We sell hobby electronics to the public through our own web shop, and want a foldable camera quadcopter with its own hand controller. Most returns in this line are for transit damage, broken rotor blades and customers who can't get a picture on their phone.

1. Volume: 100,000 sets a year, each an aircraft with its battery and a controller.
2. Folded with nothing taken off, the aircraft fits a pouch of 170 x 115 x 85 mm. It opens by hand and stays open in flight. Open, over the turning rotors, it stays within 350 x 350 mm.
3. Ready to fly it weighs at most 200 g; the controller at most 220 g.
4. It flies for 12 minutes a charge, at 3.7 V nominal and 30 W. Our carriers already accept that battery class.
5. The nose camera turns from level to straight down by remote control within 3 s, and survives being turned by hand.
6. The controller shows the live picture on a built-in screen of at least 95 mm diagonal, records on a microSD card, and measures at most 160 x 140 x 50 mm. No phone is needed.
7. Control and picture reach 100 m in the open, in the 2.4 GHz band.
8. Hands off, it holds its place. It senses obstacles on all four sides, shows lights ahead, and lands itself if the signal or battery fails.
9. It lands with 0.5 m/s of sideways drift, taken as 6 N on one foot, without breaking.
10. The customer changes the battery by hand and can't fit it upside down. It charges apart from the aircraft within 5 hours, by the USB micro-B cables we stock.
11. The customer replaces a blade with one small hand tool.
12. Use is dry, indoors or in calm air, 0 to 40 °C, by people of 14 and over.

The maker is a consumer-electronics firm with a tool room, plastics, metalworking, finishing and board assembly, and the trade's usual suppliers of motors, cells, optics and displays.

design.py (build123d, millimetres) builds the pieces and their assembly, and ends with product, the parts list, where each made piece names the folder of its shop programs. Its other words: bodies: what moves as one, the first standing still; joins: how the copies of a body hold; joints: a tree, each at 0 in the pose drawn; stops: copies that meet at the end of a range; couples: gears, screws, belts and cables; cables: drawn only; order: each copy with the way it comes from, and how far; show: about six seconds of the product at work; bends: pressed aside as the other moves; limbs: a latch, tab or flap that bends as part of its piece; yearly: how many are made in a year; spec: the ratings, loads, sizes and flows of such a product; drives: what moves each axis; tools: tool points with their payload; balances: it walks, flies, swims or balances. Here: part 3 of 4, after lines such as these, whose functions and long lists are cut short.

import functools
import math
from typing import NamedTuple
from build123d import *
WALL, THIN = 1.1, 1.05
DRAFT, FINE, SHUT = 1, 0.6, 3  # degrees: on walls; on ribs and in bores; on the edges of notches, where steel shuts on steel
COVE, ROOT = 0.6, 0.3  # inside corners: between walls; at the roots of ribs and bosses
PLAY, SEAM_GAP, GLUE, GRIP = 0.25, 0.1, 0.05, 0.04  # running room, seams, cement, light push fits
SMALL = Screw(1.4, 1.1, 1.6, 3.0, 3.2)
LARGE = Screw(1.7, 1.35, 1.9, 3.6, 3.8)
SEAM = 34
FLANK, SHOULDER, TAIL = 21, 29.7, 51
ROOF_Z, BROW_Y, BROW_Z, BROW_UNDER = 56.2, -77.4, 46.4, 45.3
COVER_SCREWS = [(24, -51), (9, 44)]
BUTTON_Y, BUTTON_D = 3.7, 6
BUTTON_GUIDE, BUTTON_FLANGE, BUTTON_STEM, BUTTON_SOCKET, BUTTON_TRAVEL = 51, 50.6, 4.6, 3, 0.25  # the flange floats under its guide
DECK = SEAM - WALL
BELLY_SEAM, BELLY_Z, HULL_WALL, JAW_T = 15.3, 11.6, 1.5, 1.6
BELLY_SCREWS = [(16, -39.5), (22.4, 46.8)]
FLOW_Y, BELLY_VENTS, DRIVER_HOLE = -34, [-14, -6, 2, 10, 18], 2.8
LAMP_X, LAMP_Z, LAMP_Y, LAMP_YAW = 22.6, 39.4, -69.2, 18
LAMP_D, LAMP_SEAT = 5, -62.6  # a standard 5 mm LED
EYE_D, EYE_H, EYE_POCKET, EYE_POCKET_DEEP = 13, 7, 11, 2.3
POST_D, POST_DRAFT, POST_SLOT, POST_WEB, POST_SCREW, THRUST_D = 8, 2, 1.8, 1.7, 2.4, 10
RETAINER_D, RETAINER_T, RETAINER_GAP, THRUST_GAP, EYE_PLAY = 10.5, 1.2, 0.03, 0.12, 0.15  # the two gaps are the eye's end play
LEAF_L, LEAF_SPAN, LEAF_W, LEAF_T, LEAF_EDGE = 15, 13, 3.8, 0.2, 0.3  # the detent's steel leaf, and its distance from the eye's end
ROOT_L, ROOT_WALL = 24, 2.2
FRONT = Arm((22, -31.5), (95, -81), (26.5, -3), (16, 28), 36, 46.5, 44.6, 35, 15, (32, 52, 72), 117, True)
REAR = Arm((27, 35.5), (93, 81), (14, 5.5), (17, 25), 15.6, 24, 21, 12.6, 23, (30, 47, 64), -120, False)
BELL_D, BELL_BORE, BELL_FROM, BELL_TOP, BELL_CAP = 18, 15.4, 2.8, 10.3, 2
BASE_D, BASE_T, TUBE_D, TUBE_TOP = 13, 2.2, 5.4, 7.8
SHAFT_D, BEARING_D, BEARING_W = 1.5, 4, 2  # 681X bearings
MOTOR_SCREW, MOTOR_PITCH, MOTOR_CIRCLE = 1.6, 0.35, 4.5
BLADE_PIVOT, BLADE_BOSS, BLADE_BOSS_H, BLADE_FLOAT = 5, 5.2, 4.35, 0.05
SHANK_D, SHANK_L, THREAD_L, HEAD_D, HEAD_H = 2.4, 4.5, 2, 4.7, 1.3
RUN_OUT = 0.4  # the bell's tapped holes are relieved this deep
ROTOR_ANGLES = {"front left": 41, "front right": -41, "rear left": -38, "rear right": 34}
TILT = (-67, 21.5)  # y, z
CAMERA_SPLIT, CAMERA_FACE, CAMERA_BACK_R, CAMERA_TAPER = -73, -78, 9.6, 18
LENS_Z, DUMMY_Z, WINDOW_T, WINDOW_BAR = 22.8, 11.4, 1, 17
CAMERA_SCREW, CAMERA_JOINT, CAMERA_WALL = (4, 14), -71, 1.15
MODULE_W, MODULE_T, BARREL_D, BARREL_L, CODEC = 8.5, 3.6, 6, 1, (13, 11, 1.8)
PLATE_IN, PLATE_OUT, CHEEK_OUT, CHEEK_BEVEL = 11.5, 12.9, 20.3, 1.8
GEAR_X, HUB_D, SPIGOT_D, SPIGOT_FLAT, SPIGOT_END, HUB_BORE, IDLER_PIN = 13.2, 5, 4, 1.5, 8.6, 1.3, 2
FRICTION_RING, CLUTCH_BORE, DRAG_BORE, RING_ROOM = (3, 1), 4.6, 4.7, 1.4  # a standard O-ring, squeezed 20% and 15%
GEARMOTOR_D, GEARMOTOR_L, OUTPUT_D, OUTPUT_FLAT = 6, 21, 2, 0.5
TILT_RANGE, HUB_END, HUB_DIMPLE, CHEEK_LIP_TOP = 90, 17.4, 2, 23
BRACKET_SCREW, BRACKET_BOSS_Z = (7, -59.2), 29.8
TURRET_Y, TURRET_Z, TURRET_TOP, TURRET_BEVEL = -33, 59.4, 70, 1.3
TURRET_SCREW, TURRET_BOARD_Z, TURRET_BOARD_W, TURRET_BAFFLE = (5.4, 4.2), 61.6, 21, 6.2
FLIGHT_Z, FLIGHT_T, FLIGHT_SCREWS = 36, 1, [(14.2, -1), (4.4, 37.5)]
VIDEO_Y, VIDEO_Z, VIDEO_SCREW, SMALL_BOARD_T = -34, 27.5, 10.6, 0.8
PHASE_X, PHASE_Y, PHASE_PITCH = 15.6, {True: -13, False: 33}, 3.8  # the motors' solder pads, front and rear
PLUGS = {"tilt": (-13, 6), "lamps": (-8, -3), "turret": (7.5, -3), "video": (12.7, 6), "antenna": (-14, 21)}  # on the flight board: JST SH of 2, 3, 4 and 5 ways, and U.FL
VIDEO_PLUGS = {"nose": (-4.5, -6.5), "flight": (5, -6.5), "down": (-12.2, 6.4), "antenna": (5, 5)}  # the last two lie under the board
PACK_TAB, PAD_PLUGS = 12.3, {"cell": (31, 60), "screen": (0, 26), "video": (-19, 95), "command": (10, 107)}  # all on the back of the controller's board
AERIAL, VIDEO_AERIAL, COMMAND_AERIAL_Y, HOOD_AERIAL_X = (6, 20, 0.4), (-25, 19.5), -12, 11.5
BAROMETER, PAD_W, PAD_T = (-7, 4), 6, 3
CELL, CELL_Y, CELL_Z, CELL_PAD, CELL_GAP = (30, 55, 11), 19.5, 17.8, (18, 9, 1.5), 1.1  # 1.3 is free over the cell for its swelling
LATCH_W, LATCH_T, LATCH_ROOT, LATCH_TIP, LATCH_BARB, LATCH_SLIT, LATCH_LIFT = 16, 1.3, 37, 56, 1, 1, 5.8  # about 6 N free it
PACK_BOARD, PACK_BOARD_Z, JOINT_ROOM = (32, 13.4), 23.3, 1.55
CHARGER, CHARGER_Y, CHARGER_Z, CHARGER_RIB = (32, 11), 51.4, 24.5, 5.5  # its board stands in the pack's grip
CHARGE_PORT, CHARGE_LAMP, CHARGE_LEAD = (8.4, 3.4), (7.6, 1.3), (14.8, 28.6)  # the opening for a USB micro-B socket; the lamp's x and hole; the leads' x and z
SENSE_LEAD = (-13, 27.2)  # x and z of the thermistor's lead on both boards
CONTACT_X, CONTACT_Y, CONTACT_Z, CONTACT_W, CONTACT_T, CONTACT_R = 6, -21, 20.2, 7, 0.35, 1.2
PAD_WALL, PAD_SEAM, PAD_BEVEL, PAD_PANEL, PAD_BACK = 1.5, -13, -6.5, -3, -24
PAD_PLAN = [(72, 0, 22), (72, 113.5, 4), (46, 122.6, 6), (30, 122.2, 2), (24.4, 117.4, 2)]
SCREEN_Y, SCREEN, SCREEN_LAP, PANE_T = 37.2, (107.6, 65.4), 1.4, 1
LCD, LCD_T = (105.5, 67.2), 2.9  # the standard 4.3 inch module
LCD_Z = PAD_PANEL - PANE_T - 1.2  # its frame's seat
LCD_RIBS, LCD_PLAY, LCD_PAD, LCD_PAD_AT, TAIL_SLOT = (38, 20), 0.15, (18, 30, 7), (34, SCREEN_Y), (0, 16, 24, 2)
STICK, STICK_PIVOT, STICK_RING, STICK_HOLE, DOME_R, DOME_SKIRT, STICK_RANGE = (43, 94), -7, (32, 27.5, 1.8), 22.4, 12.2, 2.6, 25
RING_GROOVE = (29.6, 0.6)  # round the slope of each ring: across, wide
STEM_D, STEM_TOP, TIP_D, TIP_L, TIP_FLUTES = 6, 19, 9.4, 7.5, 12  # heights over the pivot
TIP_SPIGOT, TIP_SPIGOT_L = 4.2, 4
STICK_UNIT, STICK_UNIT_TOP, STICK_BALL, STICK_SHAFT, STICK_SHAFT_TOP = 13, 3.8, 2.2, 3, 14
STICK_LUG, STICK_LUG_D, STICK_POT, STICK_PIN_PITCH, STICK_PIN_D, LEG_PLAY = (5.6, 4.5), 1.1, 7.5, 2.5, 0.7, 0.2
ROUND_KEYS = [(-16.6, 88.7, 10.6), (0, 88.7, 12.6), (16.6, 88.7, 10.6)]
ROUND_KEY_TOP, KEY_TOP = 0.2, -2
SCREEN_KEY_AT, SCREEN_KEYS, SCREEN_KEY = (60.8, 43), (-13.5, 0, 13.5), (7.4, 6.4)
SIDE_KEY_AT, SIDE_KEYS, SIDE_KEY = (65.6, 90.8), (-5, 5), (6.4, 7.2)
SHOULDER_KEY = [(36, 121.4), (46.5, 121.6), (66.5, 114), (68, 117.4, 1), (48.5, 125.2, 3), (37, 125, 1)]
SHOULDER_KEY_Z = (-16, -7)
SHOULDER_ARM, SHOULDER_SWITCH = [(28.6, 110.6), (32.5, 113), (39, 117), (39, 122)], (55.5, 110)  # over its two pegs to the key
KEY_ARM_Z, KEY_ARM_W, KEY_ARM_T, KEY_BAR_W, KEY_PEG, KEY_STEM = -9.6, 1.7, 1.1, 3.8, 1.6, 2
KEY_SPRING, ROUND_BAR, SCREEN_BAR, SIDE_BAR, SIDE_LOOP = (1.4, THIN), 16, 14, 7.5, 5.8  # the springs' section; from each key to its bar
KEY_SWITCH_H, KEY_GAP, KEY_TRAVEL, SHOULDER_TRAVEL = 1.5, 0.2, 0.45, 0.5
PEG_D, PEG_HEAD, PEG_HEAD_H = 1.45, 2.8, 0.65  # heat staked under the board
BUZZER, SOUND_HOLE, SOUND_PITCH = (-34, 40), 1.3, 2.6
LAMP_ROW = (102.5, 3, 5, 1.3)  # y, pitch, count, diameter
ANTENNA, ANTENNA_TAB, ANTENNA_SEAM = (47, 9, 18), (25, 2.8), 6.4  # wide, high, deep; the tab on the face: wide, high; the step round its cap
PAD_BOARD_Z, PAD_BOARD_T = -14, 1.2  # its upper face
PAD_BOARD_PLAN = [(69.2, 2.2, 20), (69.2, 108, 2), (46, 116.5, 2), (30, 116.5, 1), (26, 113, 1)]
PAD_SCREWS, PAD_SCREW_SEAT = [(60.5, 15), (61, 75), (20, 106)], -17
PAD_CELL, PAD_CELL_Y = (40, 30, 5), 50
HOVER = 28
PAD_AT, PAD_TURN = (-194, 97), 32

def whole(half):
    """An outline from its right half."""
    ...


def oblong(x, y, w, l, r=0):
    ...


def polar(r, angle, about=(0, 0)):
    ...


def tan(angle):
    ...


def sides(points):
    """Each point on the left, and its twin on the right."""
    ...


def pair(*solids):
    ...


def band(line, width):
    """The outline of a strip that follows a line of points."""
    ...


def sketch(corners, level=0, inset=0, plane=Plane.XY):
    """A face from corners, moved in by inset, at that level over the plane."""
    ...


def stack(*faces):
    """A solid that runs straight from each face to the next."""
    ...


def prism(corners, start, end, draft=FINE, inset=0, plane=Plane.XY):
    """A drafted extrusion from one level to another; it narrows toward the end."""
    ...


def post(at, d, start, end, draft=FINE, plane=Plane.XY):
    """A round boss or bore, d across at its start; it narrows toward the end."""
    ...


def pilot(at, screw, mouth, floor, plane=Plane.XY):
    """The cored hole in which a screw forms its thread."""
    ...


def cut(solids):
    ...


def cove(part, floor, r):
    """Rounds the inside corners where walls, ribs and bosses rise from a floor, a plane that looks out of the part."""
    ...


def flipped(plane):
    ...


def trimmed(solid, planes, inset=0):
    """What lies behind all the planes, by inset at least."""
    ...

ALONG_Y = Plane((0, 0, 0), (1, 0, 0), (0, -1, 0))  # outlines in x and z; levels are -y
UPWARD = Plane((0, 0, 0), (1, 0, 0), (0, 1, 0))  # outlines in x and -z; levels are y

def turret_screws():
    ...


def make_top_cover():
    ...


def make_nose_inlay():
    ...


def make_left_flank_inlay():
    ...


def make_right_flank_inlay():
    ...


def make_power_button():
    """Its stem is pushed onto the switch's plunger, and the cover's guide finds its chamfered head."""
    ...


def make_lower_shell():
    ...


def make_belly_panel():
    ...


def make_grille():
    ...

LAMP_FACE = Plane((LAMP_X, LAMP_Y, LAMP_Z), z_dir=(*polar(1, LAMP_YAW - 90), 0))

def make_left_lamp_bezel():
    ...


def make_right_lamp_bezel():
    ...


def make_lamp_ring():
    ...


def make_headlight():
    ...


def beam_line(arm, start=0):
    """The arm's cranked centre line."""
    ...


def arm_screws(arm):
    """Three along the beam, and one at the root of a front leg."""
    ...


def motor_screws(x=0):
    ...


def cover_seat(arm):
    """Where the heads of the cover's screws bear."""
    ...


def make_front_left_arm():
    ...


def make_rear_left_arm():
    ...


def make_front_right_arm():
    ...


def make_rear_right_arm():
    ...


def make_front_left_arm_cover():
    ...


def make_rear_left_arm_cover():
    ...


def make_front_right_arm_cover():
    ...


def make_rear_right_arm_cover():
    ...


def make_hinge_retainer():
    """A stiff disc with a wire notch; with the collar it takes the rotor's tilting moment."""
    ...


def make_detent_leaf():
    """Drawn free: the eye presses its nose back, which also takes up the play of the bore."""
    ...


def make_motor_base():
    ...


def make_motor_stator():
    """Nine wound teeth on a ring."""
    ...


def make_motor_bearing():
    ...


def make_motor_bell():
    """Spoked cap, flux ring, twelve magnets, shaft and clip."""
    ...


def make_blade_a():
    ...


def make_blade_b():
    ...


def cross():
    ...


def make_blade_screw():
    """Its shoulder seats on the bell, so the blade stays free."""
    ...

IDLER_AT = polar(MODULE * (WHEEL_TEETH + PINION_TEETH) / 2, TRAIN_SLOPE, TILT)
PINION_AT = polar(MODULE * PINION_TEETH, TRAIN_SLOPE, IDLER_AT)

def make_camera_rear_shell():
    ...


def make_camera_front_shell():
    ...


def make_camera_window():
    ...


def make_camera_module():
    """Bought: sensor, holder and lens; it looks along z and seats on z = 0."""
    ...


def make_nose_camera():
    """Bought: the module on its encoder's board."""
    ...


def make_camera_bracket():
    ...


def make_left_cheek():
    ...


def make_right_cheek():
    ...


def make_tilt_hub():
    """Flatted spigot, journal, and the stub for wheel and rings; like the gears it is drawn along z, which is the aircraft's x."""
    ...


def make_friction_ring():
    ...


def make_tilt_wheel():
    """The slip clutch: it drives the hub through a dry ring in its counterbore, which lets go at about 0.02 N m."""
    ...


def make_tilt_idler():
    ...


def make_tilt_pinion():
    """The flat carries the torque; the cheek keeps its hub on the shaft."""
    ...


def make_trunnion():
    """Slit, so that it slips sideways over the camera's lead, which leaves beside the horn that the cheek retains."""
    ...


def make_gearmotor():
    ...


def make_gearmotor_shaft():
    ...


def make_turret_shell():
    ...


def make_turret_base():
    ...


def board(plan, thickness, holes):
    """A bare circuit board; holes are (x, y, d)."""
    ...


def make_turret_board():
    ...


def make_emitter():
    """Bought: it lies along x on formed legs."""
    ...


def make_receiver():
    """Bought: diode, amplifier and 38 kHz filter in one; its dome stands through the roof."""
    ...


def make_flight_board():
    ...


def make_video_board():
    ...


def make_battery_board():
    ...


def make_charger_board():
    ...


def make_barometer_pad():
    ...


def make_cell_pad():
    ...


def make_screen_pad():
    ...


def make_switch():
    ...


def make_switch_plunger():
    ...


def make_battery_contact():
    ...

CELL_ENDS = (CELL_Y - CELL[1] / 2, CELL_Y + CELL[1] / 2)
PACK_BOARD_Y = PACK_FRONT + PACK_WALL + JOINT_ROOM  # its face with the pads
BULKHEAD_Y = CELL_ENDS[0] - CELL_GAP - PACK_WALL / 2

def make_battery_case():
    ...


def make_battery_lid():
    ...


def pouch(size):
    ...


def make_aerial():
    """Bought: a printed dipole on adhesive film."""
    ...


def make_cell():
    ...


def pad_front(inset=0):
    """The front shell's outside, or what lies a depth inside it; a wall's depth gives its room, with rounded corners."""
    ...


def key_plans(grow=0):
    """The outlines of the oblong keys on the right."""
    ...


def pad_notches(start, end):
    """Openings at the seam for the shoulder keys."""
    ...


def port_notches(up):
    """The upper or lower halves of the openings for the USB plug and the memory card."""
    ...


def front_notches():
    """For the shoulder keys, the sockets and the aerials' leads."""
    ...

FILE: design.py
def rear_notches():
    return [*pad_notches(PAD_SEAM, SHOULDER_KEY_Z[0] - 0.3), *port_notches(-1)]


def make_controller_front_shell():
    ring, crest, high = STICK_RING
    y, pitch, count, lamp = LAMP_ROW
    pane = oblong(0, SCREEN_Y, *SCREEN, 2)
    with BuildPart() as shell:
        add([pad_front(), *(post(at, ring, 0, PAD_PANEL, -2) for at in sides([STICK]))])
        cut(pad_front(PAD_WALL))
        # the screen's frame
        add(prism(pane, PAD_PANEL - 1, LCD_Z, 0, -0.6) & pad_front(0.5))
        cut([prism(pane, PAD_PANEL - PANE_T, PAD_PANEL + 0.01, 0), prism(pane, PAD_PANEL, PAD_BEVEL, 0, SCREEN_LAP)])
        # eight ribs with sloped ends locate the screen
        (w, l), (u, v), foot = LCD, LCD_RIBS, LCD_Z - LCD_T + 0.5
        ribs = [oblong(w / 2 + 1, SCREEN_Y + s * v, 3.4, 1.2) for s in (1, -1)] + [oblong(u, SCREEN_Y + s * (l / 2 + 0.9), 1.2, 3.6) for s in (1, -1)]
        pocket = stack(*(sketch(oblong(0, SCREEN_Y, w, l), z, -LCD_PLAY - flare) for z, flare in ((LCD_Z, 0), (foot + 0.9, 0.02), (foot, 0.6))))
        add([(rib & pad_front(0.7)) - pocket - prism(oblong(0, SCREEN_Y, *SCREEN), LCD_Z, 0, 0) for rib in pair(*(prism(plan, foot, 0, -FINE) for plan in ribs))])
        # rings round the sticks, each with a groove
        for at in sides([STICK]):
            add(post(at, ring, 0, high, math.degrees(math.atan((ring - crest) / 2 / high))))
            cut([post(at, crest - 1.6, high, 0, 44), post(at, STICK_HOLE, 1, -PAD_WALL, 0)])
            d, wide = RING_GROOVE
            floor = high * (ring - d - wide) / (ring - crest) - 0.2
            cut(post(at, d + wide, floor, high, -10) - post(at, d - wide, floor, high, 10))
        # holes for keys and lamps
        cut([s for k in ROUND_KEYS for s in (post(k, k[2] + 0.5, 0, -PAD_WALL, 0), post(k, k[2] + 2, 0, -0.7, 47))])
        cut(pair(*(prism(plan, -9, 1, -FINE) for plan in key_plans(PLAY))))
        cut([post(((k - count // 2) * pitch, y), lamp, 0, -PAD_WALL, 0) for k in range(count)])
        cut(front_notches())
        # bosses that carry the board
        add([post(p, LARGE.boss, PAD_BOARD_Z, 0, -FINE) & prism(whole(PAD_PLAN), PAD_BACK, PAD_SEAM, 0).fuse(pad_front(0.7)) for p in sides(PAD_SCREWS)])
        cut([pilot(p, LARGE, PAD_BOARD_Z, PAD_BOARD_Z + 6.5) for p in sides(PAD_SCREWS)])
    return shell.part


def pad_rear(inset=0):
    plan, knee = whole(PAD_PLAN), PAD_BACK + 2 + inset / 2
    lean = inset + (PAD_SEAM - knee) * tan(FINE)
    return stack(sketch(plan, PAD_SEAM, inset), sketch(plan, knee, lean), sketch(plan, PAD_BACK + inset, lean + knee - PAD_BACK - inset))


def make_controller_rear_shell():
    floor, under = PAD_BACK + PAD_WALL, PAD_BOARD_Z - PAD_BOARD_T
    with BuildPart() as shell:
        add(pad_rear())
        cut(pad_rear(PAD_WALL))
        add([post(p, LARGE.head + 2.4, under, floor, -FINE) for p in sides(PAD_SCREWS)])
        cut([s for p in sides(PAD_SCREWS) for s in (post(p, LARGE.head, PAD_SCREW_SEAT, PAD_BACK, -FINE), post(p, LARGE.clear, under, PAD_SCREW_SEAT, 0))])
        # the cell's pocket, and ribs that back the board under the sticks
        add(prism(oblong(0, PAD_CELL_Y, PAD_CELL[0] + 3.2, PAD_CELL[1] + 3.2, 1.8), floor, floor + 2.5, 0))
        cut(prism(oblong(0, PAD_CELL_Y, PAD_CELL[0] + 0.6, PAD_CELL[1] + 0.6, 0.5), floor, floor + 3, 0))
        add([prism(oblong(*p, 10, 1.3), floor, under) for p in sides([STICK, (SCREEN_KEY_AT[0], SCREEN_KEY_AT[1] + 6.5)])])
        cut(rear_notches())
        cut([post(p, SOUND_HOLE, floor, PAD_BACK, 0) for p in (BUZZER, *(polar(SOUND_PITCH, 90 * k, BUZZER) for k in range(4)))])
    return shell.part


def make_screen_pane():
    with BuildPart() as pane:
        extrude(sketch(oblong(0, 0, *SCREEN, 2), inset=0.15), PANE_T)
    return pane.part


def make_screen():
    """Bought: a 4.3 inch colour LCD, its face on z = 0."""
    with BuildPart() as lcd:
        extrude(sketch(oblong(0, 0, *LCD, 0.5)), -LCD_T)
    return lcd.part


def key_strip(keys, top, springs, pegs, staked):
    """Hollow keys on long thin springs from a bar that stands on the board; keys are (x, y, outline or diameter), springs run from key to bar."""
    switch = PAD_BOARD_Z + KEY_SWITCH_H + KEY_GAP
    shape = lambda k, top, inset: post(k, k[2] - 2 * inset, KEY_ARM_Z, top, 1.5) if isinstance(k[2], float) else prism(k[2], KEY_ARM_Z, top, 1.5, inset)
    with BuildPart() as strip:
        add([prism(band(line, KEY_SPRING[0]), KEY_ARM_Z, KEY_ARM_Z + KEY_SPRING[1], 0) for line in springs])
        add(prism(band([springs[0][-1], springs[-1][-1]], KEY_BAR_W - 2), KEY_ARM_Z, KEY_ARM_Z + KEY_ARM_T, 0, -1))
        add([shape(k, top, 0) for k in keys])
        cut([shape(k, top - WALL, WALL + 0.05) for k in keys])
        add([post(k, KEY_STEM, switch, top - WALL, -FINE) for k in keys])
        add([s for p in pegs for s in board_peg(p, staked)])
    return strip.part


def board_peg(at, staked):
    """A shoulder on the board and a stud through it, with its head or as moulded."""
    under = PAD_BOARD_Z - PAD_BOARD_T
    end = post(at, PEG_HEAD, under, under - PEG_HEAD_H, 0) if staked else post(at, PEG_D, under, under - PEG_HEAD_H * (PEG_HEAD / PEG_D) ** 2, 0)
    return post(at, 3, KEY_ARM_Z, PAD_BOARD_Z), post(at, PEG_D, PAD_BOARD_Z, under, 0), end


ROUND_PEGS = sides([(ROUND_KEYS[2][0] / 2, ROUND_KEYS[2][1] - ROUND_BAR)])
SCREEN_PEGS, SIDE_PEGS = ([(-bar, s * y) for s in (1, -1)] for bar, y in ((SCREEN_BAR, 7), (SIDE_BAR, 7)))


def make_round_keys(staked=True):
    return key_strip(ROUND_KEYS, ROUND_KEY_TOP, [[(x, y), (x, y - ROUND_BAR)] for x, y, _ in ROUND_KEYS], ROUND_PEGS, staked)


def make_screen_keys(staked=True):
    return key_strip([(0, y, oblong(0, y, *SCREEN_KEY, 1.4)) for y in SCREEN_KEYS], KEY_TOP, [[(0, y), (-SCREEN_BAR, y)] for y in SCREEN_KEYS], SCREEN_PEGS, staked)


def make_side_keys(staked=True):
    """The stick leaves no room for straight springs, so they loop round the keys' outer ends."""
    loops = [[(0, y), (0, y + math.copysign(SIDE_LOOP, y)), (-SIDE_BAR, y + math.copysign(SIDE_LOOP, y))] for y in SIDE_KEYS]
    return key_strip([(0, y, oblong(0, y, *SIDE_KEY, 1.4)) for y in SIDE_KEYS], KEY_TOP, loops, SIDE_PEGS, staked)


def make_right_shoulder_key(staked=True):
    arm_top, foot = KEY_ARM_Z + KEY_ARM_T, PAD_BOARD_Z + 0.4
    with BuildPart() as key:
        add([prism(SHOULDER_KEY, KEY_ARM_Z, z) for z in SHOULDER_KEY_Z])
        # its spring arm, a blade on edge behind the middle of the key's face; its pegs, and the finger that works the switch
        add([prism(band(SHOULDER_ARM, KEY_ARM_W), KEY_ARM_Z, z) for z in (arm_top, foot)])
        add([s for p in SHOULDER_ARM[:2] for s in (post(p, 3, KEY_ARM_Z, arm_top, 0), *board_peg(p, staked))])
        add(prism(band([polar(2.4, 70, SHOULDER_SWITCH), polar(9, 70, SHOULDER_SWITCH)], 2), KEY_ARM_Z, foot, inset=-0.06))
    return key.part


def make_left_shoulder_key(staked=True):
    return mirror(make_right_shoulder_key(staked), Plane.YZ)


HOOD_PLAN = whole([(ANTENNA[0] / 2, ANTENNA[2], 2), (ANTENNA[0] / 2, 2), (ANTENNA[0] / 2 - 3, -0.2)])


def antenna_room(inset):
    return prism(HOOD_PLAN, PAD_PLAN[-1][1], PAD_PLAN[-1][1] + ANTENNA[1] - inset - 0.3, DRAFT, inset, UPWARD)


def make_antenna_housing():
    """A hood in the notch of the top edge, with a tab down the face."""
    foot, high = PAD_PLAN[-1][1], ANTENNA[1]
    with BuildPart() as hood:
        add(stack(*(sketch(HOOD_PLAN, foot + y, inset, UPWARD) for y, inset in ((0, 0), (ANTENNA_SEAM, 0.1), (ANTENNA_SEAM + 0.1, 0.3), (high - 0.8, 0.33), (high, 1)))))
        cut(antenna_room(1.2))
        cove(hood.part, ALONG_Y.offset(1.5 - foot - high), COVE)
        tab_w, tab_h = ANTENNA_TAB
        tab = whole([(tab_w / 2, foot - tab_h), (tab_w / 2 + 2.5, foot), (tab_w / 2 + 2.4, foot + 3.6), (tab_w / 2 + 1, foot + 5)])
        add(trimmed(prism(tab, 0, 1.2, 0), [Plane((0, foot, 1.2), z_dir=(0, tan(DRAFT), 1))]))
    return hood.part


STICK_LUGS = sides([(STICK_LUG[0], s * STICK_LUG[1]) for s in (1, -1)])
STICK_PINS = [[(k * STICK_PIN_PITCH, STICK_POT) for k in (-1, 0, 1)], [(-STICK_POT, k * STICK_PIN_PITCH) for k in (-1, 0, 1)]]
STICK_LEGS = [(*p, STICK_LUG_D) for p in STICK_LUGS] + [(*p, STICK_PIN_D) for pot in STICK_PINS for p in pot]


def make_stick_unit():
    """Bought: the frame of a two-axis potentiometer with centring springs; the pivot is the origin."""
    with BuildPart() as unit:
        add(prism(oblong(0, 0, STICK_UNIT, STICK_UNIT, 2), PAD_BOARD_Z - STICK_PIVOT, STICK_UNIT_TOP, 0))
        add([prism(oblong(*p, *s), PAD_BOARD_Z - STICK_PIVOT, 0, 0) for p, s in (((0, STICK_POT), (9, 2)), ((-STICK_POT, 0), (2, 9)))])
        # four frame lugs and six pins go through the board
        add([post(p, p[2], PAD_BOARD_Z - STICK_PIVOT, PAD_BOARD_Z - STICK_PIVOT - PAD_BOARD_T - 1, 0) for p in STICK_LEGS])
        Sphere(STICK_BALL + 1, mode=Mode.SUBTRACT)
        cut(post((0, 0), STICK_SHAFT / math.cos(math.radians(STICK_RANGE)) + 0.05, 0, STICK_UNIT_TOP, -STICK_RANGE))
    return unit.part


def make_stick_cradle():
    with BuildPart() as cradle:
        Sphere(STICK_BALL + 0.95)
        Sphere(STICK_BALL + 0.05, mode=Mode.SUBTRACT)
        add(prism(oblong(0, 0, STICK_UNIT, STICK_UNIT), -1, 1, 0), mode=Mode.INTERSECT)
    return cradle.part


def make_stick_lever():
    with BuildPart() as lever:
        Sphere(STICK_BALL)
        add(post((0, 0), STICK_SHAFT, 0, STICK_SHAFT_TOP, 0))
    return lever.part


def make_stick_cap():
    """Pushed onto the lever; its dome is wider than the shell's hole, which keeps it there."""
    with BuildPart() as cap:
        Sphere(DOME_R)
        Sphere(DOME_R - 1.1, mode=Mode.SUBTRACT)
        split(bisect_by=Plane.XY.offset(DOME_SKIRT), keep=Keep.TOP)
        add([post((0, 0), STEM_D, DOME_R - 1, STEM_TOP, 2), post((0, 0), STEM_D - 0.6, 8, DOME_R - 1, -FINE), post((0, 0), TIP_SPIGOT, STEM_TOP, STEM_TOP + TIP_SPIGOT_L, 0)])
        cut([post((0, 0), STICK_SHAFT - 2 * GRIP, 8, STICK_SHAFT_TOP, 0), post((0, 0), 2.3, STICK_SHAFT_TOP, STEM_TOP + 1.5, 1)])
    return cap.part


def make_stick_tip():
    """Fluted crown; z = 0 sits on the cap's stem."""
    with BuildPart() as tip:
        add(post((0, 0), TIP_D, TIP_L, 0, 8))
        cut([post(polar(TIP_D / 2 + 0.1, 360 * k / TIP_FLUTES), 1.3, TIP_L, 0, 0) for k in range(TIP_FLUTES)])
        cut([post((0, 0), TIP_D - 3.2, TIP_L, TIP_L - 1.4, 40), post((0, 0), TIP_SPIGOT + 2 * GLUE, 0, TIP_SPIGOT_L + 0.4, 0)])
    return tip.part


def pad_pegs():
    rows = ((SCREEN_KEY_AT, SCREEN_PEGS), (SIDE_KEY_AT, SIDE_PEGS))
    return ROUND_PEGS + sides(SHOULDER_ARM[:2] + [(at[0] + x, at[1] + y) for at, pegs in rows for x, y in pegs])


def make_controller_board():
    legs = [(x + u, y + v, d + LEG_PLAY) for x, y in sides([STICK]) for u, v, d in STICK_LEGS]
    with BuildPart() as bare:
        add(board(whole(PAD_BOARD_PLAN), PAD_BOARD_T, [(*p, LARGE.clear + 0.1) for p in sides(PAD_SCREWS)] + [(*p, KEY_PEG) for p in pad_pegs()] + legs))
        cut(prism(oblong(*TAIL_SLOT, TAIL_SLOT[3] / 2), 0, PAD_BOARD_T, 0))  # the screen's tail passes to its socket on the back
    return bare.part


def make_controller_cell():
    return pouch(PAD_CELL)


# ================================================================ standard screws
def pan_screw(d, length, head, high, point):
    with BuildPart() as screw:
        with BuildSketch(Plane.XZ):
            Polygon((0, -length), (point[0] / 2, -length), (d / 2, point[1] - length), (d / 2, 0), (head / 2, 0), (head / 2, high * 0.55), (head * 0.35, high), (0, high), align=None)
        revolve(axis=Axis.Z)
        cut(prism([(x * d / 2.2, y * d / 2.2) for x, y in cross()], high, high * 0.4, 0))
    return screw.part


def make_small_screw():
    return pan_screw(SMALL.d, 4, 2.7, 1.16, (0.3, 1.12))


def make_shell_screw():
    return pan_screw(LARGE.d, 5, 3.2, 1.41, (0.3, 1.36))


def make_long_screw():
    return pan_screw(LARGE.d, 12, 3.2, 1.41, (0.3, 1.36))


def make_controller_screw():
    return pan_screw(LARGE.d, 8, 3.2, 1.41, (0.3, 1.36))


def make_motor_screw():
    return pan_screw(MOTOR_SCREW, 3, 3.2, 1.3, (1.2, 0.19))


# ================================================================ places
AIR = Pos(0, 0, HOVER)
PAD = Pos(*PAD_AT, 0) * Rot(0, 0, PAD_TURN) * Rot(90, 0, 0)
TURRET = AIR * Pos(0, TURRET_Y, 0)
FLIP = Rot(180, 0, 0)
CORNERS = {"front left": (FRONT, 1), "front right": (FRONT, -1), "rear left": (REAR, 1), "rear right": (REAR, -1)}
ANTICLOCKWISE, CLOCKWISE = ("front right", "rear left"), ("front left", "rear right")
FLIGHT_TOP, PAD_UNDER = FLIGHT_Z + FLIGHT_T, PAD_BOARD_Z - PAD_BOARD_T
HULL_SIDE = Plane((FLANK - HULL_WALL + (DECK - VIDEO_AERIAL[1]) * tan(FINE), *VIDEO_AERIAL), (tan(FINE), 0, -1), (-1, 0, -tan(FINE)))
AERIALS = [AIR * Location(HULL_SIDE), AIR * Pos(0, COMMAND_AERIAL_Y, ROOF_Z - WALL) * Rot(180, 0, 90),
           *(PAD * Pos(s * HOOD_AERIAL_X, PAD_PLAN[-1][1] + ANTENNA[1] - 1.5, -ANTENNA[2] / 2) * Rot(90, 0, 90) for s in (-1, 1))]
CAMERA_SEAT, CELL_MIDDLE = CAMERA_FACE + WINDOW_T + CAMERA_WALL, CELL_Z + CELL[2] / 2


def hinge_at(corner, z=0):
    arm, side = CORNERS[corner]
    return AIR * Pos(side * arm.hinge[0], arm.hinge[1], z) * Rot(0, 0, 90 - 90 * side)


def arm_at(corner):
    arm, side = CORNERS[corner]
    return hinge_at(corner) * Rot(0, 0, side * arm.heading)


def retainer_at(corner):
    arm = CORNERS[corner][0]
    return hinge_at(corner, arm.shelf) * (Pos(0, 0, RETAINER_GAP) if arm.eye_up else Pos(0, 0, -RETAINER_GAP) * FLIP)


def leaf_at(corner):
    arm, side = CORNERS[corner]
    return hinge_at(corner, min(arm.up_eye(LEAF_EDGE), arm.up_eye(LEAF_EDGE + LEAF_W))) * Rot(0, 0, side * arm.detent)


def motor_at(corner):
    arm = CORNERS[corner][0]
    return arm_at(corner) * Pos(arm.length, 0, arm.seat)


def bell_at(corner):
    return Pos(motor_at(corner).position) * Rot(0, 0, ROTOR_ANGLES[corner])


def blades_at(*corners):
    return [bell_at(c) * Rot(0, 0, turn) * Pos(BLADE_PIVOT, 0, BELL_TOP) for c in corners for turn in (0, 180)]


def across(at, side=1):
    """For pieces drawn along z that lie across the aircraft."""
    return AIR * Location(Plane((0, *at), (0, 1, 0), (side, 0, 0)))


def forward(x, y, z):
    """For pieces drawn along z that look ahead."""
    return AIR * Pos(x, y, z) * Rot(90, 0, 0)


def stick_at(side):
    return PAD * Pos(side * STICK[0], STICK[1], STICK_PIVOT)


def keys_at(at, side):
    return PAD * Pos(side * at[0], at[1]) * Rot(0, 0, 90 - 90 * side)


if __name__ == "__main__":
    small_screw, shell_screw, motor_screw, blade_screw = make_small_screw(), make_shell_screw(), make_motor_screw(), make_blade_screw()
    base, stator, bearing, bell, retainer = make_motor_base(), make_motor_stator(), make_motor_bearing(), make_motor_bell(), make_hinge_retainer()
    assembly = Compound(children=[
        AIR * make_lower_shell(),  # Lower shell-1
        AIR * make_top_cover(),  # Top cover-1
        AIR * make_belly_panel(),  # Belly panel-1
        AIR * make_nose_inlay(),  # Nose inlay-1
        AIR * make_left_flank_inlay(),  # Left flank inlay-1
        AIR * make_right_flank_inlay(),  # Right flank inlay-1
        AIR * make_grille(),  # Grille-1
        AIR * make_left_lamp_bezel(),  # Left lamp bezel-1
        AIR * make_right_lamp_bezel(),  # Right lamp bezel-1
        *[AIR * Location(face) * make_lamp_ring() for face in (LAMP_FACE, flipped(LAMP_FACE))],  # Lamp ring
        *[forward(s * LAMP_X, LAMP_SEAT + 1, LAMP_Z) * make_headlight() for s in (1, -1)],  # Headlight
        AIR * Pos(0, BUTTON_Y) * make_power_button(),  # Power button-1
        *[AIR * Pos(*p, DECK) * FLIP * shell_screw for p in sides(COVER_SCREWS)],  # Cover screw
        *[AIR * Pos(*p, BELLY_SEAM - seat) * FLIP * shell_screw for at, seat in zip(BELLY_SCREWS, (WALL, JAW_T)) for p in sides([at])],  # Belly screw
        arm_at("front left") * make_front_left_arm(),  # Front left arm-1
        arm_at("front right") * make_front_right_arm(),  # Front right arm-1
        arm_at("rear left") * make_rear_left_arm(),  # Rear left arm-1
        arm_at("rear right") * make_rear_right_arm(),  # Rear right arm-1
        arm_at("front left") * make_front_left_arm_cover(),  # Front left arm cover-1
        arm_at("front right") * make_front_right_arm_cover(),  # Front right arm cover-1
        arm_at("rear left") * make_rear_left_arm_cover(),  # Rear left arm cover-1
        arm_at("rear right") * make_rear_right_arm_cover(),  # Rear right arm cover-1
        *[arm_at(c) * Pos(u, s * v, cover_seat(arm)) * FLIP * small_screw for c, (arm, s) in CORNERS.items() for u, v in arm_screws(arm)],  # Arm screw
        *[retainer_at(c) * retainer for c in CORNERS],  # Hinge retainer
        *[retainer_at(c) * Pos(0, s * POST_SCREW, RETAINER_T) * small_screw for c in CORNERS for s in (1, -1)],  # Retainer screw
        *[leaf_at(c) * make_detent_leaf() for c in CORNERS],  # Detent leaf
        *[motor_at(c) * base for c in CORNERS],  # Motor base
        *[motor_at(c) * stator for c in CORNERS],  # Motor stator
        *[motor_at(c) * Pos(0, 0, z) * bearing for c in CORNERS for z in (0, TUBE_TOP - BEARING_W)],  # Motor bearing
        *[bell_at(c) * bell for c in CORNERS],  # Motor bell
        *[motor_at(c) * Pos(*p, -WALL) * FLIP * motor_screw for c in CORNERS for p in motor_screws()],  # Motor screw
        *[place * make_blade_a() for place in blades_at(*ANTICLOCKWISE)],  # Blade A
        *[place * make_blade_b() for place in blades_at(*CLOCKWISE)],  # Blade B
        *[place * blade_screw for place in blades_at(*CORNERS)],  # Blade screw
        AIR * make_camera_bracket(),  # Camera bracket-1
        AIR * make_left_cheek(),  # Left cheek-1
        AIR * make_right_cheek(),  # Right cheek-1
        *[AIR * Pos(*p, SEAM) * small_screw for p in sides([BRACKET_SCREW])],  # Bracket screw
        AIR * make_camera_rear_shell(),  # Camera rear shell-1
        AIR * make_camera_front_shell(),  # Camera front shell-1
        AIR * make_camera_window(),  # Camera window-1
        forward(0, CAMERA_SEAT, LENS_Z) * make_nose_camera(),  # Nose camera-1
        *[forward(x, CAMERA_JOINT + 1, z) * FLIP * small_screw for x, z in sides([CAMERA_SCREW])],  # Camera screw
        across(TILT) * make_tilt_hub(),  # Tilt hub-1
        *[across(TILT) * Pos(0, 0, x) * make_friction_ring() for x in (GEAR_X + RING_ROOM - FRICTION_RING[1] / 2, HUB_END + FRICTION_RING[1])],  # Friction ring
        across(TILT) * make_tilt_wheel(),  # Tilt wheel-1
        across(TILT, -1) * make_trunnion(),  # Trunnion-1
        across(IDLER_AT) * make_tilt_idler(),  # Tilt idler-1
        across(PINION_AT) * make_tilt_pinion(),  # Tilt pinion-1
        across(PINION_AT) * make_gearmotor(),  # Tilt gearmotor-1
        across(PINION_AT) * make_gearmotor_shaft(),  # Tilt gearmotor shaft-1
        TURRET * make_turret_shell(),  # Turret shell-1
        TURRET * make_turret_base(),  # Turret base-1
        TURRET * Pos(0, 0, TURRET_BOARD_Z) * make_turret_board(),  # Turret board-1
        *[TURRET * Rot(0, 0, turn) * make_emitter() for turn in (0, 90, 180, 270)],  # Infrared emitter
        TURRET * make_receiver(),  # Infrared receiver-1
        *[TURRET * Pos(*p, ROOF_Z - WALL) * FLIP * make_long_screw() for p in turret_screws()],  # Turret screw
        AIR * Pos(0, 0, FLIGHT_Z) * make_flight_board(),  # Flight board-1
        *[AIR * Pos(*p, FLIGHT_TOP) * small_screw for p in sides(FLIGHT_SCREWS)],  # Flight board screw
        AIR * Pos(*BAROMETER, FLIGHT_TOP) * make_barometer_pad(),  # Barometer pad-1
        AIR * Pos(0, BUTTON_Y, FLIGHT_TOP) * make_switch(),  # Power switch-1
        AIR * Pos(0, BUTTON_Y, FLIGHT_TOP) * make_switch_plunger(),  # Power switch plunger-1
        *[AIR * Pos(s * CONTACT_X, 0, 0) * make_battery_contact() for s in (1, -1)],  # Battery contact
        AIR * Pos(0, VIDEO_Y, VIDEO_Z) * make_video_board(),  # Video board-1
        *[AIR * Pos(*p, VIDEO_Z) * FLIP * small_screw for p in sides([(VIDEO_SCREW, VIDEO_Y)])],  # Video board screw
        AIR * Pos(0, FLOW_Y, BELLY_Z + WALL) * FLIP * make_camera_module(),  # Downward camera-1
        *[place * make_aerial() for place in AERIALS],  # Aerial
        AIR * make_battery_case(),  # Battery case-1
        AIR * make_battery_lid(),  # Battery lid-1
        AIR * Pos(0, CELL_Y, CELL_Z) * make_cell(),  # Cell-1
        *[forward(0, y, CELL_MIDDLE) * Rot(0, turn, 0) * make_cell_pad() for y, turn in zip(CELL_ENDS, (0, 180))],  # Cell pad
        forward(0, PACK_BOARD_Y, PACK_BOARD_Z) * Rot(0, 180, 0) * make_battery_board(),  # Battery board-1
        forward(0, CHARGER_Y, CHARGER_Z) * Rot(0, 180, 0) * make_charger_board(),  # Charger board-1
        PAD * make_controller_front_shell(),  # Controller front shell-1
        PAD * make_controller_rear_shell(),  # Controller rear shell-1
        PAD * Pos(0, SCREEN_Y, PAD_PANEL - PANE_T) * make_screen_pane(),  # Screen pane-1
        PAD * Pos(0, SCREEN_Y, LCD_Z) * make_screen(),  # Screen-1
        PAD * Pos(0, 0, PAD_UNDER) * make_controller_board(),  # Controller board-1
        *[PAD * Pos(*p, PAD_BOARD_Z) * make_screen_pad() for p in sides([LCD_PAD_AT])],  # Screen pad
        PAD * Pos(0, PAD_CELL_Y, PAD_BACK + PAD_WALL) * make_controller_cell(),  # Controller cell-1
        PAD * make_round_keys(),  # Round keys-1
        *[keys_at(SCREEN_KEY_AT, s) * make_screen_keys() for s in (1, -1)],  # Screen keys
        *[keys_at(SIDE_KEY_AT, s) * make_side_keys() for s in (1, -1)],  # Side keys
        PAD * make_right_shoulder_key(),  # Right shoulder key-1
        PAD * make_left_shoulder_key(),  # Left shoulder key-1
        PAD * make_antenna_housing(),  # Antenna housing-1
        *[stick_at(s) * make_stick_unit() for s in (1, -1)],  # Stick unit
        *[stick_at(s) * make_stick_cradle() for s in (1, -1)],  # Stick cradle
        *[stick_at(s) * make_stick_lever() for s in (1, -1)],  # Stick lever
        *[stick_at(s) * make_stick_cap() for s in (1, -1)],  # Stick cap
        *[stick_at(s) * Pos(0, 0, STEM_TOP) * make_stick_tip() for s in (1, -1)],  # Stick tip
        *[PAD * Pos(*p, PAD_SCREW_SEAT) * FLIP * make_controller_screw() for p in sides(PAD_SCREWS)],  # Controller screw
    ])


# ================================================================ the product
GREY, DARK, BLACK, ORANGE, SLATE, WHITE = "#c8cacb plastic", "#4b4c4f plastic", "#151515 plastic", "#f5820d plastic", "#6b7578 plastic", "#f0f0ea plastic"
MOTOR, GEARMOTOR = "brushless outrunner motor 1503, 2750 rpm/V, 3.7 V 13 W, three leads", "geared DC motor 6 mm, 700:1, 55 rpm, 3.7 V 0.3 W"
SWITCH, JOYSTICK = "tact switch 4.5 x 4.5 x 7, 12 V 50 mA", "two-axis joystick potentiometer 10k with centring springs, through-hole"
SMALL_SCREW, SHELL_SCREW = {"bought": "TAPPING 1.4x4"}, {"bought": "TAPPING 1.7x5"}

def made(material, finish, *names, **more):
    return {n: {"folder": n.lower().replace(" ", "_"), "material": material, "finish": finish, **more} for n in names}


def tapped(points, low, high):
    return [{"male": False, "d": MOTOR_SCREW, "pitch": MOTOR_PITCH, "from": [*p, low], "to": [*p, high]} for p in points]


def copies(name, last, first=1):
    return [f"{name}-{n}" for n in range(first, last + 1)]


def point(place, x=0, y=0, z=0):
    return [round(v, 3) for v in (place * Pos(x, y, z)).position]


def way(place, x, y, z):
    return [round(b - a, 4) for a, b in zip(place.position, (place * Pos(x, y, z)).position)]


ARMS = {c: c.capitalize() + " arm" for c in CORNERS}
pieces = {
    **made("ABS", GREY, "Lower shell", "Top cover", "Belly panel", "Power button", "Battery case", "Battery lid", *ARMS.values(), *(a + " cover" for a in ARMS.values())),
    **made("ABS", ORANGE, "Nose inlay", "Left flank inlay", "Right flank inlay", "Lamp ring"),
    **made("ABS", "chrome", "Grille", "Left lamp bezel", "Right lamp bezel", "Stick tip"),
    **made("ABS", DARK, "Turret shell", "Turret base"),
    **made("ABS", BLACK, "Camera bracket", "Left cheek", "Right cheek", "Camera rear shell", "Camera front shell"),
    **made("ABS", SLATE, "Controller front shell", "Controller rear shell", "Stick cap"),
    **made("ABS", "#8d9497 plastic", "Round keys", "Screen keys", "Side keys", "Right shoulder key", "Left shoulder key", set=True),
    **made("ABS", "#303132 plastic", "Antenna housing"),
    **made("PA6", "#47484b plastic", "Blade A", "Blade B"),
    **made("PC", "clear", "Camera window"),
    **made("acrylic", "clear", "Screen pane"),
    **made("stainless spring steel 301", "stainless steel", "Detent leaf", flexible=True),
    **made("acetal (POM)", WHITE, "Hinge retainer", "Tilt hub", "Tilt wheel", "Tilt pinion", "Trunnion"),
    **made("PA6", WHITE, "Tilt idler"),
    **made("FR4", "green", "Flight board", "Video board", "Turret board", "Battery board", "Charger board", "Controller board"),
    **made("foam", "black foam", "Barometer pad", "Cell pad", "Screen pad"),
    **made("phosphor bronze", "gold", "Battery contact", flexible=True),
    **made("cold-heading steel C10C", "blackened steel", "Blade screw", threads=[{"male": True, "d": MOTOR_SCREW, "pitch": MOTOR_PITCH, "from": [0, 0, 0], "to": [0, 0, -THREAD_L]}]),
    "Motor base": {"bought": MOTOR, "material": "aluminium", "finish": "aluminium", "grams": 0.8, "threads": tapped(motor_screws(), 0, BASE_T)},
    "Motor stator": {"bought": MOTOR, "material": "copper", "finish": "copper", "grams": 3.4},
    "Motor bearing": {"bought": MOTOR, "material": "steel", "finish": "steel", "grams": 0.1},
    "Motor bell": {"bought": MOTOR, "material": "aluminium", "finish": "aluminium", "grams": 3.4, "threads": tapped(sides([(BLADE_PIVOT, 0)]), BELL_TOP - RUN_OUT, BELL_TOP - BELL_CAP)},
    "Friction ring": {"bought": "ORING 3x1"},
    "Tilt gearmotor": {"bought": GEARMOTOR, "material": "steel", "finish": "steel", "grams": 1.3},
    "Tilt gearmotor shaft": {"bought": GEARMOTOR, "material": "steel", "finish": "steel", "grams": 0.1},
    "Nose camera": {"bought": "USB camera module 1080p with H.264 encoder, 4 Mbit/s, 3.3 V 0.6 W", "finish": "#59605a plastic", "grams": 1.2},
    "Downward camera": {"bought": "optical flow camera module, 3.3 V 0.1 W", "finish": "black plastic", "grams": 0.5},
    "Aerial": {"bought": "2.4 GHz film antenna with coaxial lead", "material": "copper", "finish": "black plastic", "grams": 0.3},
    "Headlight": {"bought": "LED 5", "finish": "clear"},
    "Infrared emitter": {"bought": "infrared LED 3 mm, 940 nm, 1.4 V 100 mA, formed legs", "finish": "#101018 plastic", "grams": 0.1},
    "Infrared receiver": {"bought": "infrared receiver module 38 kHz, 940 nm, 5 mm dome, three legs, 3.3 V 1 mA", "finish": "#2a2c30 plastic", "grams": 0.25},
    "Power switch": {"bought": SWITCH, "finish": "steel", "grams": 0.05},
    "Power switch plunger": {"bought": SWITCH, "finish": "brass", "grams": 0.01},
    "Cell": {"bought": "lithium polymer pouch cell 113055, 3.7 V 1800 mAh 15C", "finish": "aluminium", "grams": 34},
    "Controller cell": {"bought": "lithium polymer pouch cell 503040, 3.7 V 600 mAh, with protection circuit, thermistor and JST PH plug", "finish": "aluminium", "grams": 12},
    "Screen": {"bought": "colour LCD module 4.3 inch, 480 x 272 RGB, 40-way tail, LED backlight, 3.3 V 0.6 W", "finish": "#101014 plastic", "material": "glass", "grams": 45},
    "Stick unit": {"bought": JOYSTICK, "finish": "steel", "grams": 3.5},
    "Stick cradle": {"bought": JOYSTICK, "finish": "white plastic", "grams": 0.2},
    "Stick lever": {"bought": JOYSTICK, "finish": "black plastic", "grams": 0.5},
    **dict.fromkeys(("Arm screw", "Retainer screw", "Bracket screw", "Camera screw", "Flight board screw", "Video board screw"), SMALL_SCREW),
    **dict.fromkeys(("Cover screw", "Belly screw"), SHELL_SCREW),
    "Turret screw": {"bought": "TAPPING 1.7x12"},
    "Controller screw": {"bought": "TAPPING 1.7x8"},
    "Motor screw": {"bought": "ISO7045 M1.6x3"},
}

UP, DOWN, AHEAD, ASTERN, LEFT, RIGHT = [0, 0, 1], [0, 0, -1], [0, -1, 0], [0, 1, 0], [1, 0, 0], [-1, 0, 0]
FACE, BACK, PAD_UP = way(PAD, 0, 0, 1), way(PAD, 0, 0, -1), way(PAD, 0, 1, 0)
BLADE_SWING = {True: [-128, 140], False: [-140, 128]}  # until it meets the other blade's boss
STICKS = {"right stick": (1, 1), "left stick": (2, -1)}
CAMERA = ["Camera rear shell-1", "Camera front shell-1", "Camera window-1", "Nose camera-1", *copies("Camera screw", 2), "Tilt hub-1", *copies("Friction ring", 2), "Tilt wheel-1", "Trunnion-1"]
BATTERY = ["Battery case-1", "Battery lid-1", "Cell-1", *copies("Cell pad", 2), "Battery board-1", "Charger board-1"]
KEY_STRIPS = ["Round keys-1", *copies("Screen keys", 2), *copies("Side keys", 2), "Right shoulder key-1", "Left shoulder key-1"]


def put(names, side, travel=40):
    return {"put": [names] if isinstance(names, str) else names, "from": side, "travel": travel}


def built(name, *steps):
    return {"group": name, "steps": list(steps)}


def first(name):
    return {"put": [name]}


def blade_copies(corner):
    hand, order = ("Blade A", ANTICLOCKWISE) if corner in ANTICLOCKWISE else ("Blade B", CLOCKWISE)
    return copies(hand, 2 * order.index(corner) + 2, 2 * order.index(corner) + 1)


def stowed(corner):
    """Rotor and blades turned so that the arm can fold."""
    arm, side = CORNERS[corner]
    heading = 90 - 90 * side + side * arm.heading
    pivots, swings = (90, (90, -90)) if arm.eye_up else (side * 30, (side * 135, side * -45))
    return {f"{corner} rotor": round((heading + pivots - ROTOR_ANGLES[corner] + 180) % 360 - 180), **{f"{corner} blade {n}": a for n, a in zip((1, 2), swings)}}


bodies = {"body": ["Lower shell-1"], "camera": CAMERA, "idler": ["Tilt idler-1"], "pinion": ["Tilt pinion-1", "Tilt gearmotor shaft-1"], "battery": BATTERY,
          "button": ["Power button-1", "Power switch plunger-1"], **{s: [f"Stick {p}-{n}" for p in ("lever", "cap", "tip")] for s, (n, _) in STICKS.items()},
          **{f"{s} cradle": [f"Stick cradle-{n}"] for s, (n, _) in STICKS.items()}}
joints = [
    {"name": "camera tilt", "type": "hinge", "on": "body", "moves": "camera", "at": point(across(TILT)), "axis": LEFT, "range": [0, TILT_RANGE]},
    {"name": "tilt idler", "type": "hinge", "on": "body", "moves": "idler", "at": point(across(IDLER_AT), z=GEAR_X), "axis": LEFT},
    {"name": "tilt pinion", "type": "hinge", "on": "body", "moves": "pinion", "at": point(across(PINION_AT), z=PLATE_IN), "axis": LEFT},
    {"name": "battery", "type": "slide", "on": "body", "moves": "battery", "at": point(AIR, 0, CELL_Y, PACK_BOARD_Z), "axis": ASTERN, "range": [0, 70], "comes_out": True,
     "after": {"battery latch": LATCH_LIFT}},
    {"name": "power button", "type": "slide", "on": "body", "moves": "button", "at": point(AIR, 0, BUTTON_Y, BUTTON_GUIDE), "axis": DOWN, "range": [0, BUTTON_TRAVEL],
     "holds_by": ["Power switch-1", "Power switch plunger-1"]},
    *({"name": f"{s} {name}", "type": "hinge", "on": on, "moves": moves, "at": point(stick_at(side)), "axis": way(PAD, *axis), "range": [-STICK_RANGE, STICK_RANGE], "holds_by": [f"Stick {p}-{n}" for p in parts]}
      for s, (n, side) in STICKS.items() for name, on, moves, axis, parts in (("fore and aft", "body", f"{s} cradle", (1, 0, 0), ("unit", "cradle")), ("sideways", f"{s} cradle", s, (0, 1, 0), ("cradle", "lever"))))]
# 1400:1 in all: 165 degrees a second at full voltage, 45 at 40% duty. The clutch limits the peak; the level stop, run against at start-up, is the zero.
drives = [{"joint": "camera tilt", "by": ["Tilt gearmotor-1", "Tilt gearmotor shaft-1"], "rated": 0.012, "peak": 0.02, "speed": 45}]
stops = [{"joint": "battery", "at": 0, "between": ["Battery lid-1", "Lower shell-1"]},
         {"joint": "camera tilt", "at": 0, "between": ["Camera rear shell-1", "Lower shell-1"]}, {"joint": "camera tilt", "at": TILT_RANGE, "between": ["Camera rear shell-1", "Camera bracket-1"]}]
arm_steps, blade_steps, locked = [], [], []
for n, (corner, (arm, side)) in enumerate(CORNERS.items(), 1):
    name, eye, behind = ARMS[corner], UP if arm.eye_up else DOWN, corner.replace("front", "rear")
    motor = [f"Motor base-{n}", f"Motor stator-{n}", *copies("Motor bearing", 2 * n, 2 * n - 1)]
    last = sum(len(arm_screws(a)) for a, _ in list(CORNERS.values())[:n])
    motor_fixings, cover_fixings, blade_fixings = copies("Motor screw", 3 * n, 3 * n - 2), copies("Arm screw", last, last + 1 - len(arm_screws(arm))), copies("Blade screw", 2 * n, 2 * n - 1)
    # a dry locking patch on each thread, which wets no plastic and which a screwdriver undoes
    locked += [[c, f"Motor base-{n}", "glue"] for c in motor_fixings] + [[c, f"Motor bell-{n}", "glue"] for c in blade_fixings]
    bodies[f"{corner} arm"] = [f"{name}-1", f"{name} cover-1", *motor, *motor_fixings, *cover_fixings]
    bodies[f"{corner} rotor"] = [f"Motor bell-{n}", *blade_fixings]
    joints.append({"name": f"{corner} fold", "type": "hinge", "on": "body", "moves": f"{corner} arm", "at": point(hinge_at(corner, arm.under + EYE_H / 2)), "axis": [0, 0, side * math.copysign(1, arm.fold)],
                   "range": [0, abs(arm.fold)], "after": stowed(corner) | ({**stowed(behind), f"{behind} fold": abs(REAR.fold)} if arm.eye_up else {}), "holds_by": [f"Detent leaf-{n}", f"{name}-1"]})
    joints.append({"name": f"{corner} rotor", "type": "hinge", "on": f"{corner} arm", "moves": f"{corner} rotor", "at": point(motor_at(corner), z=TUBE_TOP / 2), "axis": UP})
    for k, (copy, place) in enumerate(zip(blade_copies(corner), blades_at(corner)), 1):
        bodies[f"{corner} blade {k}"] = [copy]
        # The blade is free on its screw: spin holds it open, and at rest nothing does
        joints.append({"name": f"{corner} blade {k}", "type": "hinge", "on": f"{corner} rotor", "moves": f"{corner} blade {k}", "at": point(place, z=SHANK_L / 2), "axis": UP, "range": BLADE_SWING[corner in ANTICLOCKWISE], "holds_by": "load"})
    stops += [{"joint": f"{corner} fold", "at": a, "between": [f"{name}-1", "Lower shell-1"]} for a in (0, abs(arm.fold))]
    drives.append({"joint": f"{corner} rotor", "by": [f"Motor stator-{n}", f"Motor bell-{n}"], "rated": 0.006, "peak": 0.011, "speed": 8000 * 6})
    arm_steps += [built(corner, first(f"{name}-1"), put([*motor, f"Motor bell-{n}"], UP), put(motor_fixings, DOWN), put(f"{name} cover-1", DOWN), put(cover_fixings, DOWN)),
                  put(f"Detent leaf-{n}", eye), put("@" + corner, eye, 70), put(f"Hinge retainer-{n}", eye), put(copies("Retainer screw", 2 * n, 2 * n - 1), eye)]
    blade_steps += [put(blade_copies(corner), UP), put(blade_fixings, UP)]


def lead(d, finish, *runs):
    """A cable through runs of (body, place, points)."""
    spots = [(body, point(place, *p)) for body, place, points in runs for p in points]
    heading = lambda k: (Vector(*spots[min(k + 1, len(spots) - 1)][1]) - Vector(*spots[k][1])).normalized() + (Vector(*spots[k][1]) - Vector(*spots[k - 1][1])).normalized()
    ways = [Vector(*spots[1][1]) - Vector(*spots[0][1]), *map(heading, range(1, len(spots) - 1)), Vector(*spots[-1][1]) - Vector(*spots[-2][1])]
    return {"d": d, "finish": finish + " rubber", "through": [[body, p, [round(v, 3) for v in w.normalized()]] for (body, p), w in zip(spots, ways)]}


def phase_lead(corner, k):
    """From the motor down through the pod, along the arm, through the hinge post and onto the flight board; k is -1, 0 or 1."""
    arm, side = CORNERS[corner]
    s, eye, floor = 1.05 * k, 1 if arm.eye_up else -1, arm.seat - WALL
    level, over = (floor - 1.6 if arm.eye_up else floor - 0.6) + s, arm.shelf + eye * (RETAINER_T + 0.55)
    beside = [(u, beam_line(arm, u)[0][1] - eye * 2.75, level) for u in (arm.screws[2] + 1, *arm.screws[1::-1])]
    if not arm.eye_up:
        beside += [(u, beam_line(arm, u)[0][1] + s, arm.under + 3) for u in (ROOT_L, arm.knee[0] + 1)]
    root = [(*polar(s, arm.crank + 90, polar(r, arm.crank)), z) for r, z in ((arm.knee[0] - 3 if arm.eye_up else 11, arm.under + 3), (8.2, arm.shelf + eye * 0.4), (6, over))]
    in_arm = [(arm.length - 6.6, s, arm.seat + 2.6), (arm.length - 7, s, floor), (arm.length - 9, s - eye * 0.8, floor - 1.4), *beside, *root]
    (x, y), pad = arm.hinge, (PHASE_X, PHASE_Y[arm.eye_up] + k * PHASE_PITCH)
    if arm.eye_up:
        low = SEAM + 1
        in_body = [(x + 3, y + s / 2, over), (x + 0.65 + s, y, arm.shelf - 1), (x - 0.6 + s * 0.8, y, low + 1.4 - s), (x - 3.6, y + s, low), (x - 8.5, y + s, low), (x - 11, y + 0.5 + s, low + 1), (x - 12 - s, y + 5, 40), (pad[0] - 2, pad[1] - 1.5, 41)]
    else:
        high = arm.under + EYE_H + 2.4
        in_body = [(x + 3, y + s / 2, over), (x + 0.65 + s, y, arm.shelf + 1), (x - 0.6 + s, y, high - 2), (x - 5, y + s / 2, high + s), (18.5, y + s, high + 3.5), (18.4, y + s, SEAM + 1), (17.9, y + s - 0.6, 39.4), (pad[0] + 0.8, pad[1] + 1.5, 40.4)]
    return lead(1, ("red", "black", "yellow")[k], (f"{corner} arm", arm_at(corner), [(u, side * v, z) for u, v, z in in_arm]), ("body", AIR, [(side * p[0], *p[1:]) for p in (*in_body, (*pad, FLIGHT_TOP))]))


def to_plug(name, dx=0):
    x, y = PLUGS[name]
    return [(x + dx, y - 3, FLIGHT_TOP + 6), (x + dx, y, FLIGHT_TOP + 3), (x + dx, y, FLIGHT_TOP)]


def on_video(name, z, dx=0, dy=0):
    return (VIDEO_PLUGS[name][0] + dx, VIDEO_Y + VIDEO_PLUGS[name][1] + dy, z)


# Supply and leads
#   VBAT, 3.7 V, 15 A peak: cell > 20 A fuse > two protection switches of 2.9 milliohms, which open at 20 A or more > two spring contacts > flight board
#   5 V, 0.55 A: USB micro-B socket and charger in the pack's grip; two leads along the cell to the outer side of fuse and switches, and a third to the thermistor at the cell's tab
#   3.3 V, 0.3 A: regulator on the flight board, switched by the power key; processor, sensors, radio, turret
#   3.3 V, 0.6 A: boost stage and regulator on the video board, steady down to 2.5 V of VBAT; Wi-Fi module and both cameras
#   Four rotors, 3.5 A peak each: a speed controller on VBAT and six MOSFETs each, held off by resistors; three leads through arm and hinge post
#   Tilt gearmotor, 0.2 A: H-bridge, two leads.  Headlights, 15 mA each: transistor, two leads each; the two cathode leads are spliced ahead of the plug
#   Turret and video board, four cores each: supply, ground, serial pair.  Cameras, four cores each: 3.3 V, ground, data pair
#   Each socket on the flight board has its own number of ways; the video lead, which carries VBAT, has five at both ends, the last one empty
#   Command and video links: a dipole each at both ends, clear of cells, screen and copper; 98 dB of budget against 80 dB lost in 100 m
#   Lost signal or low cell: it hovers, then sinks under power and lands.  Stop: the held stop key, a stall or an overturn switch all four bridges off
#   Controller, 3.7 V, 0.6 A: its own cell on a plug, charged over USB; video decoder, memory card, backlight converter; the screen's 40-way tail
VIDEO_TOP, (TROUGH, TROUGH_Z) = VIDEO_Z + SMALL_BOARD_T, PINION_AT
NOSE_LEAD = [(-15.8, TILT[0] + 2.4, TILT[1] + 0.8), (-16.4, TROUGH - 4.5, 26), (-13.4, TROUGH, TROUGH_Z + 0.6), (-10.9, TROUGH, 30.5), (-10.6, TROUGH + 0.4, SEAM + 0.6), (-7, -47.5, 38.4), (-4.5, -41.2, SEAM + 2)]
DOWN_LEAD = [(0, FLOW_Y, BELLY_Z + WALL + MODULE_T), (0, FLOW_Y - 1.5, 19), (-4, -41, 19.5), (-9, -41, 17), (-10, -34, 15.5), (-11.5, -29, 17)]  # slack to plug it with the belly held aside
CELL_LEAD = [(PAD_CELL[0] / 2, 45), (26, 44), (32, 34), (44, 36), (44, 47), (33, 50)]  # slack to plug it with the rear shell laid aside
SENSE_WAY = [(SENSE_LEAD[0], CHARGER_Y), *((-CELL[0] / 2 - 0.6, y + d) for y in CELL_ENDS[::-1] for d in (1, -1)), (SENSE_LEAD[0], PACK_BOARD_Y + SMALL_BOARD_T)]
cables = [phase_lead(corner, k) for corner in CORNERS for k in (-1, 0, 1)]
for k, colour in ((-1, "black"), (1, "red")):
    cables += [lead(0.6, colour, ("body", AIR, [(s * LAMP_X + k, LAMP_SEAT + 4.8, LAMP_Z), (s * (LAMP_X - 2) + k * 0.6, LAMP_SEAT + 7.2, LAMP_Z + k * 0.4), (s * 14, -51, 41 + k * 0.4), (s * 5 + k * 0.4, -30, 43), *to_plug("lamps", (s + 1) / 2 if k > 0 else -1)])) for s in (1, -1)]
    cables.append(lead(0.6, colour, ("body", AIR, [(PLATE_IN - GEARMOTOR_L, TROUGH + k * 1.2, TROUGH_Z), (-10.3, TROUGH + k * 1.2, 29.6), (-9.4, TROUGH + k * 1.2, SEAM + 1.5), (-9 + k * 0.4, -45, 40), (-9 + k * 0.4, -5, 44), *to_plug("tilt", k / 2)])))
    cables.append(lead(1.8, colour, ("battery", AIR, [(k * PACK_TAB, y, PACK_BOARD_Z) for y in (CELL_ENDS[0], BULKHEAD_Y - 1, PACK_BOARD_Y + SMALL_BOARD_T)])))
    cables.append(lead(0.8, colour, ("battery", AIR, [(k * CHARGE_LEAD[0], y, CHARGE_LEAD[1]) for y in (CHARGER_Y, CELL_Y, PACK_BOARD_Y + SMALL_BOARD_T)])))
    x, y = PAD_PLUGS["cell"]
    cables.append(lead(0.8, colour, ("body", PAD, [*((*p, PAD_BACK + 5.4 + k * 0.45) for p in CELL_LEAD), (x + k, y - 5, PAD_UNDER - 2.4), (x + k, y, PAD_UNDER)])))
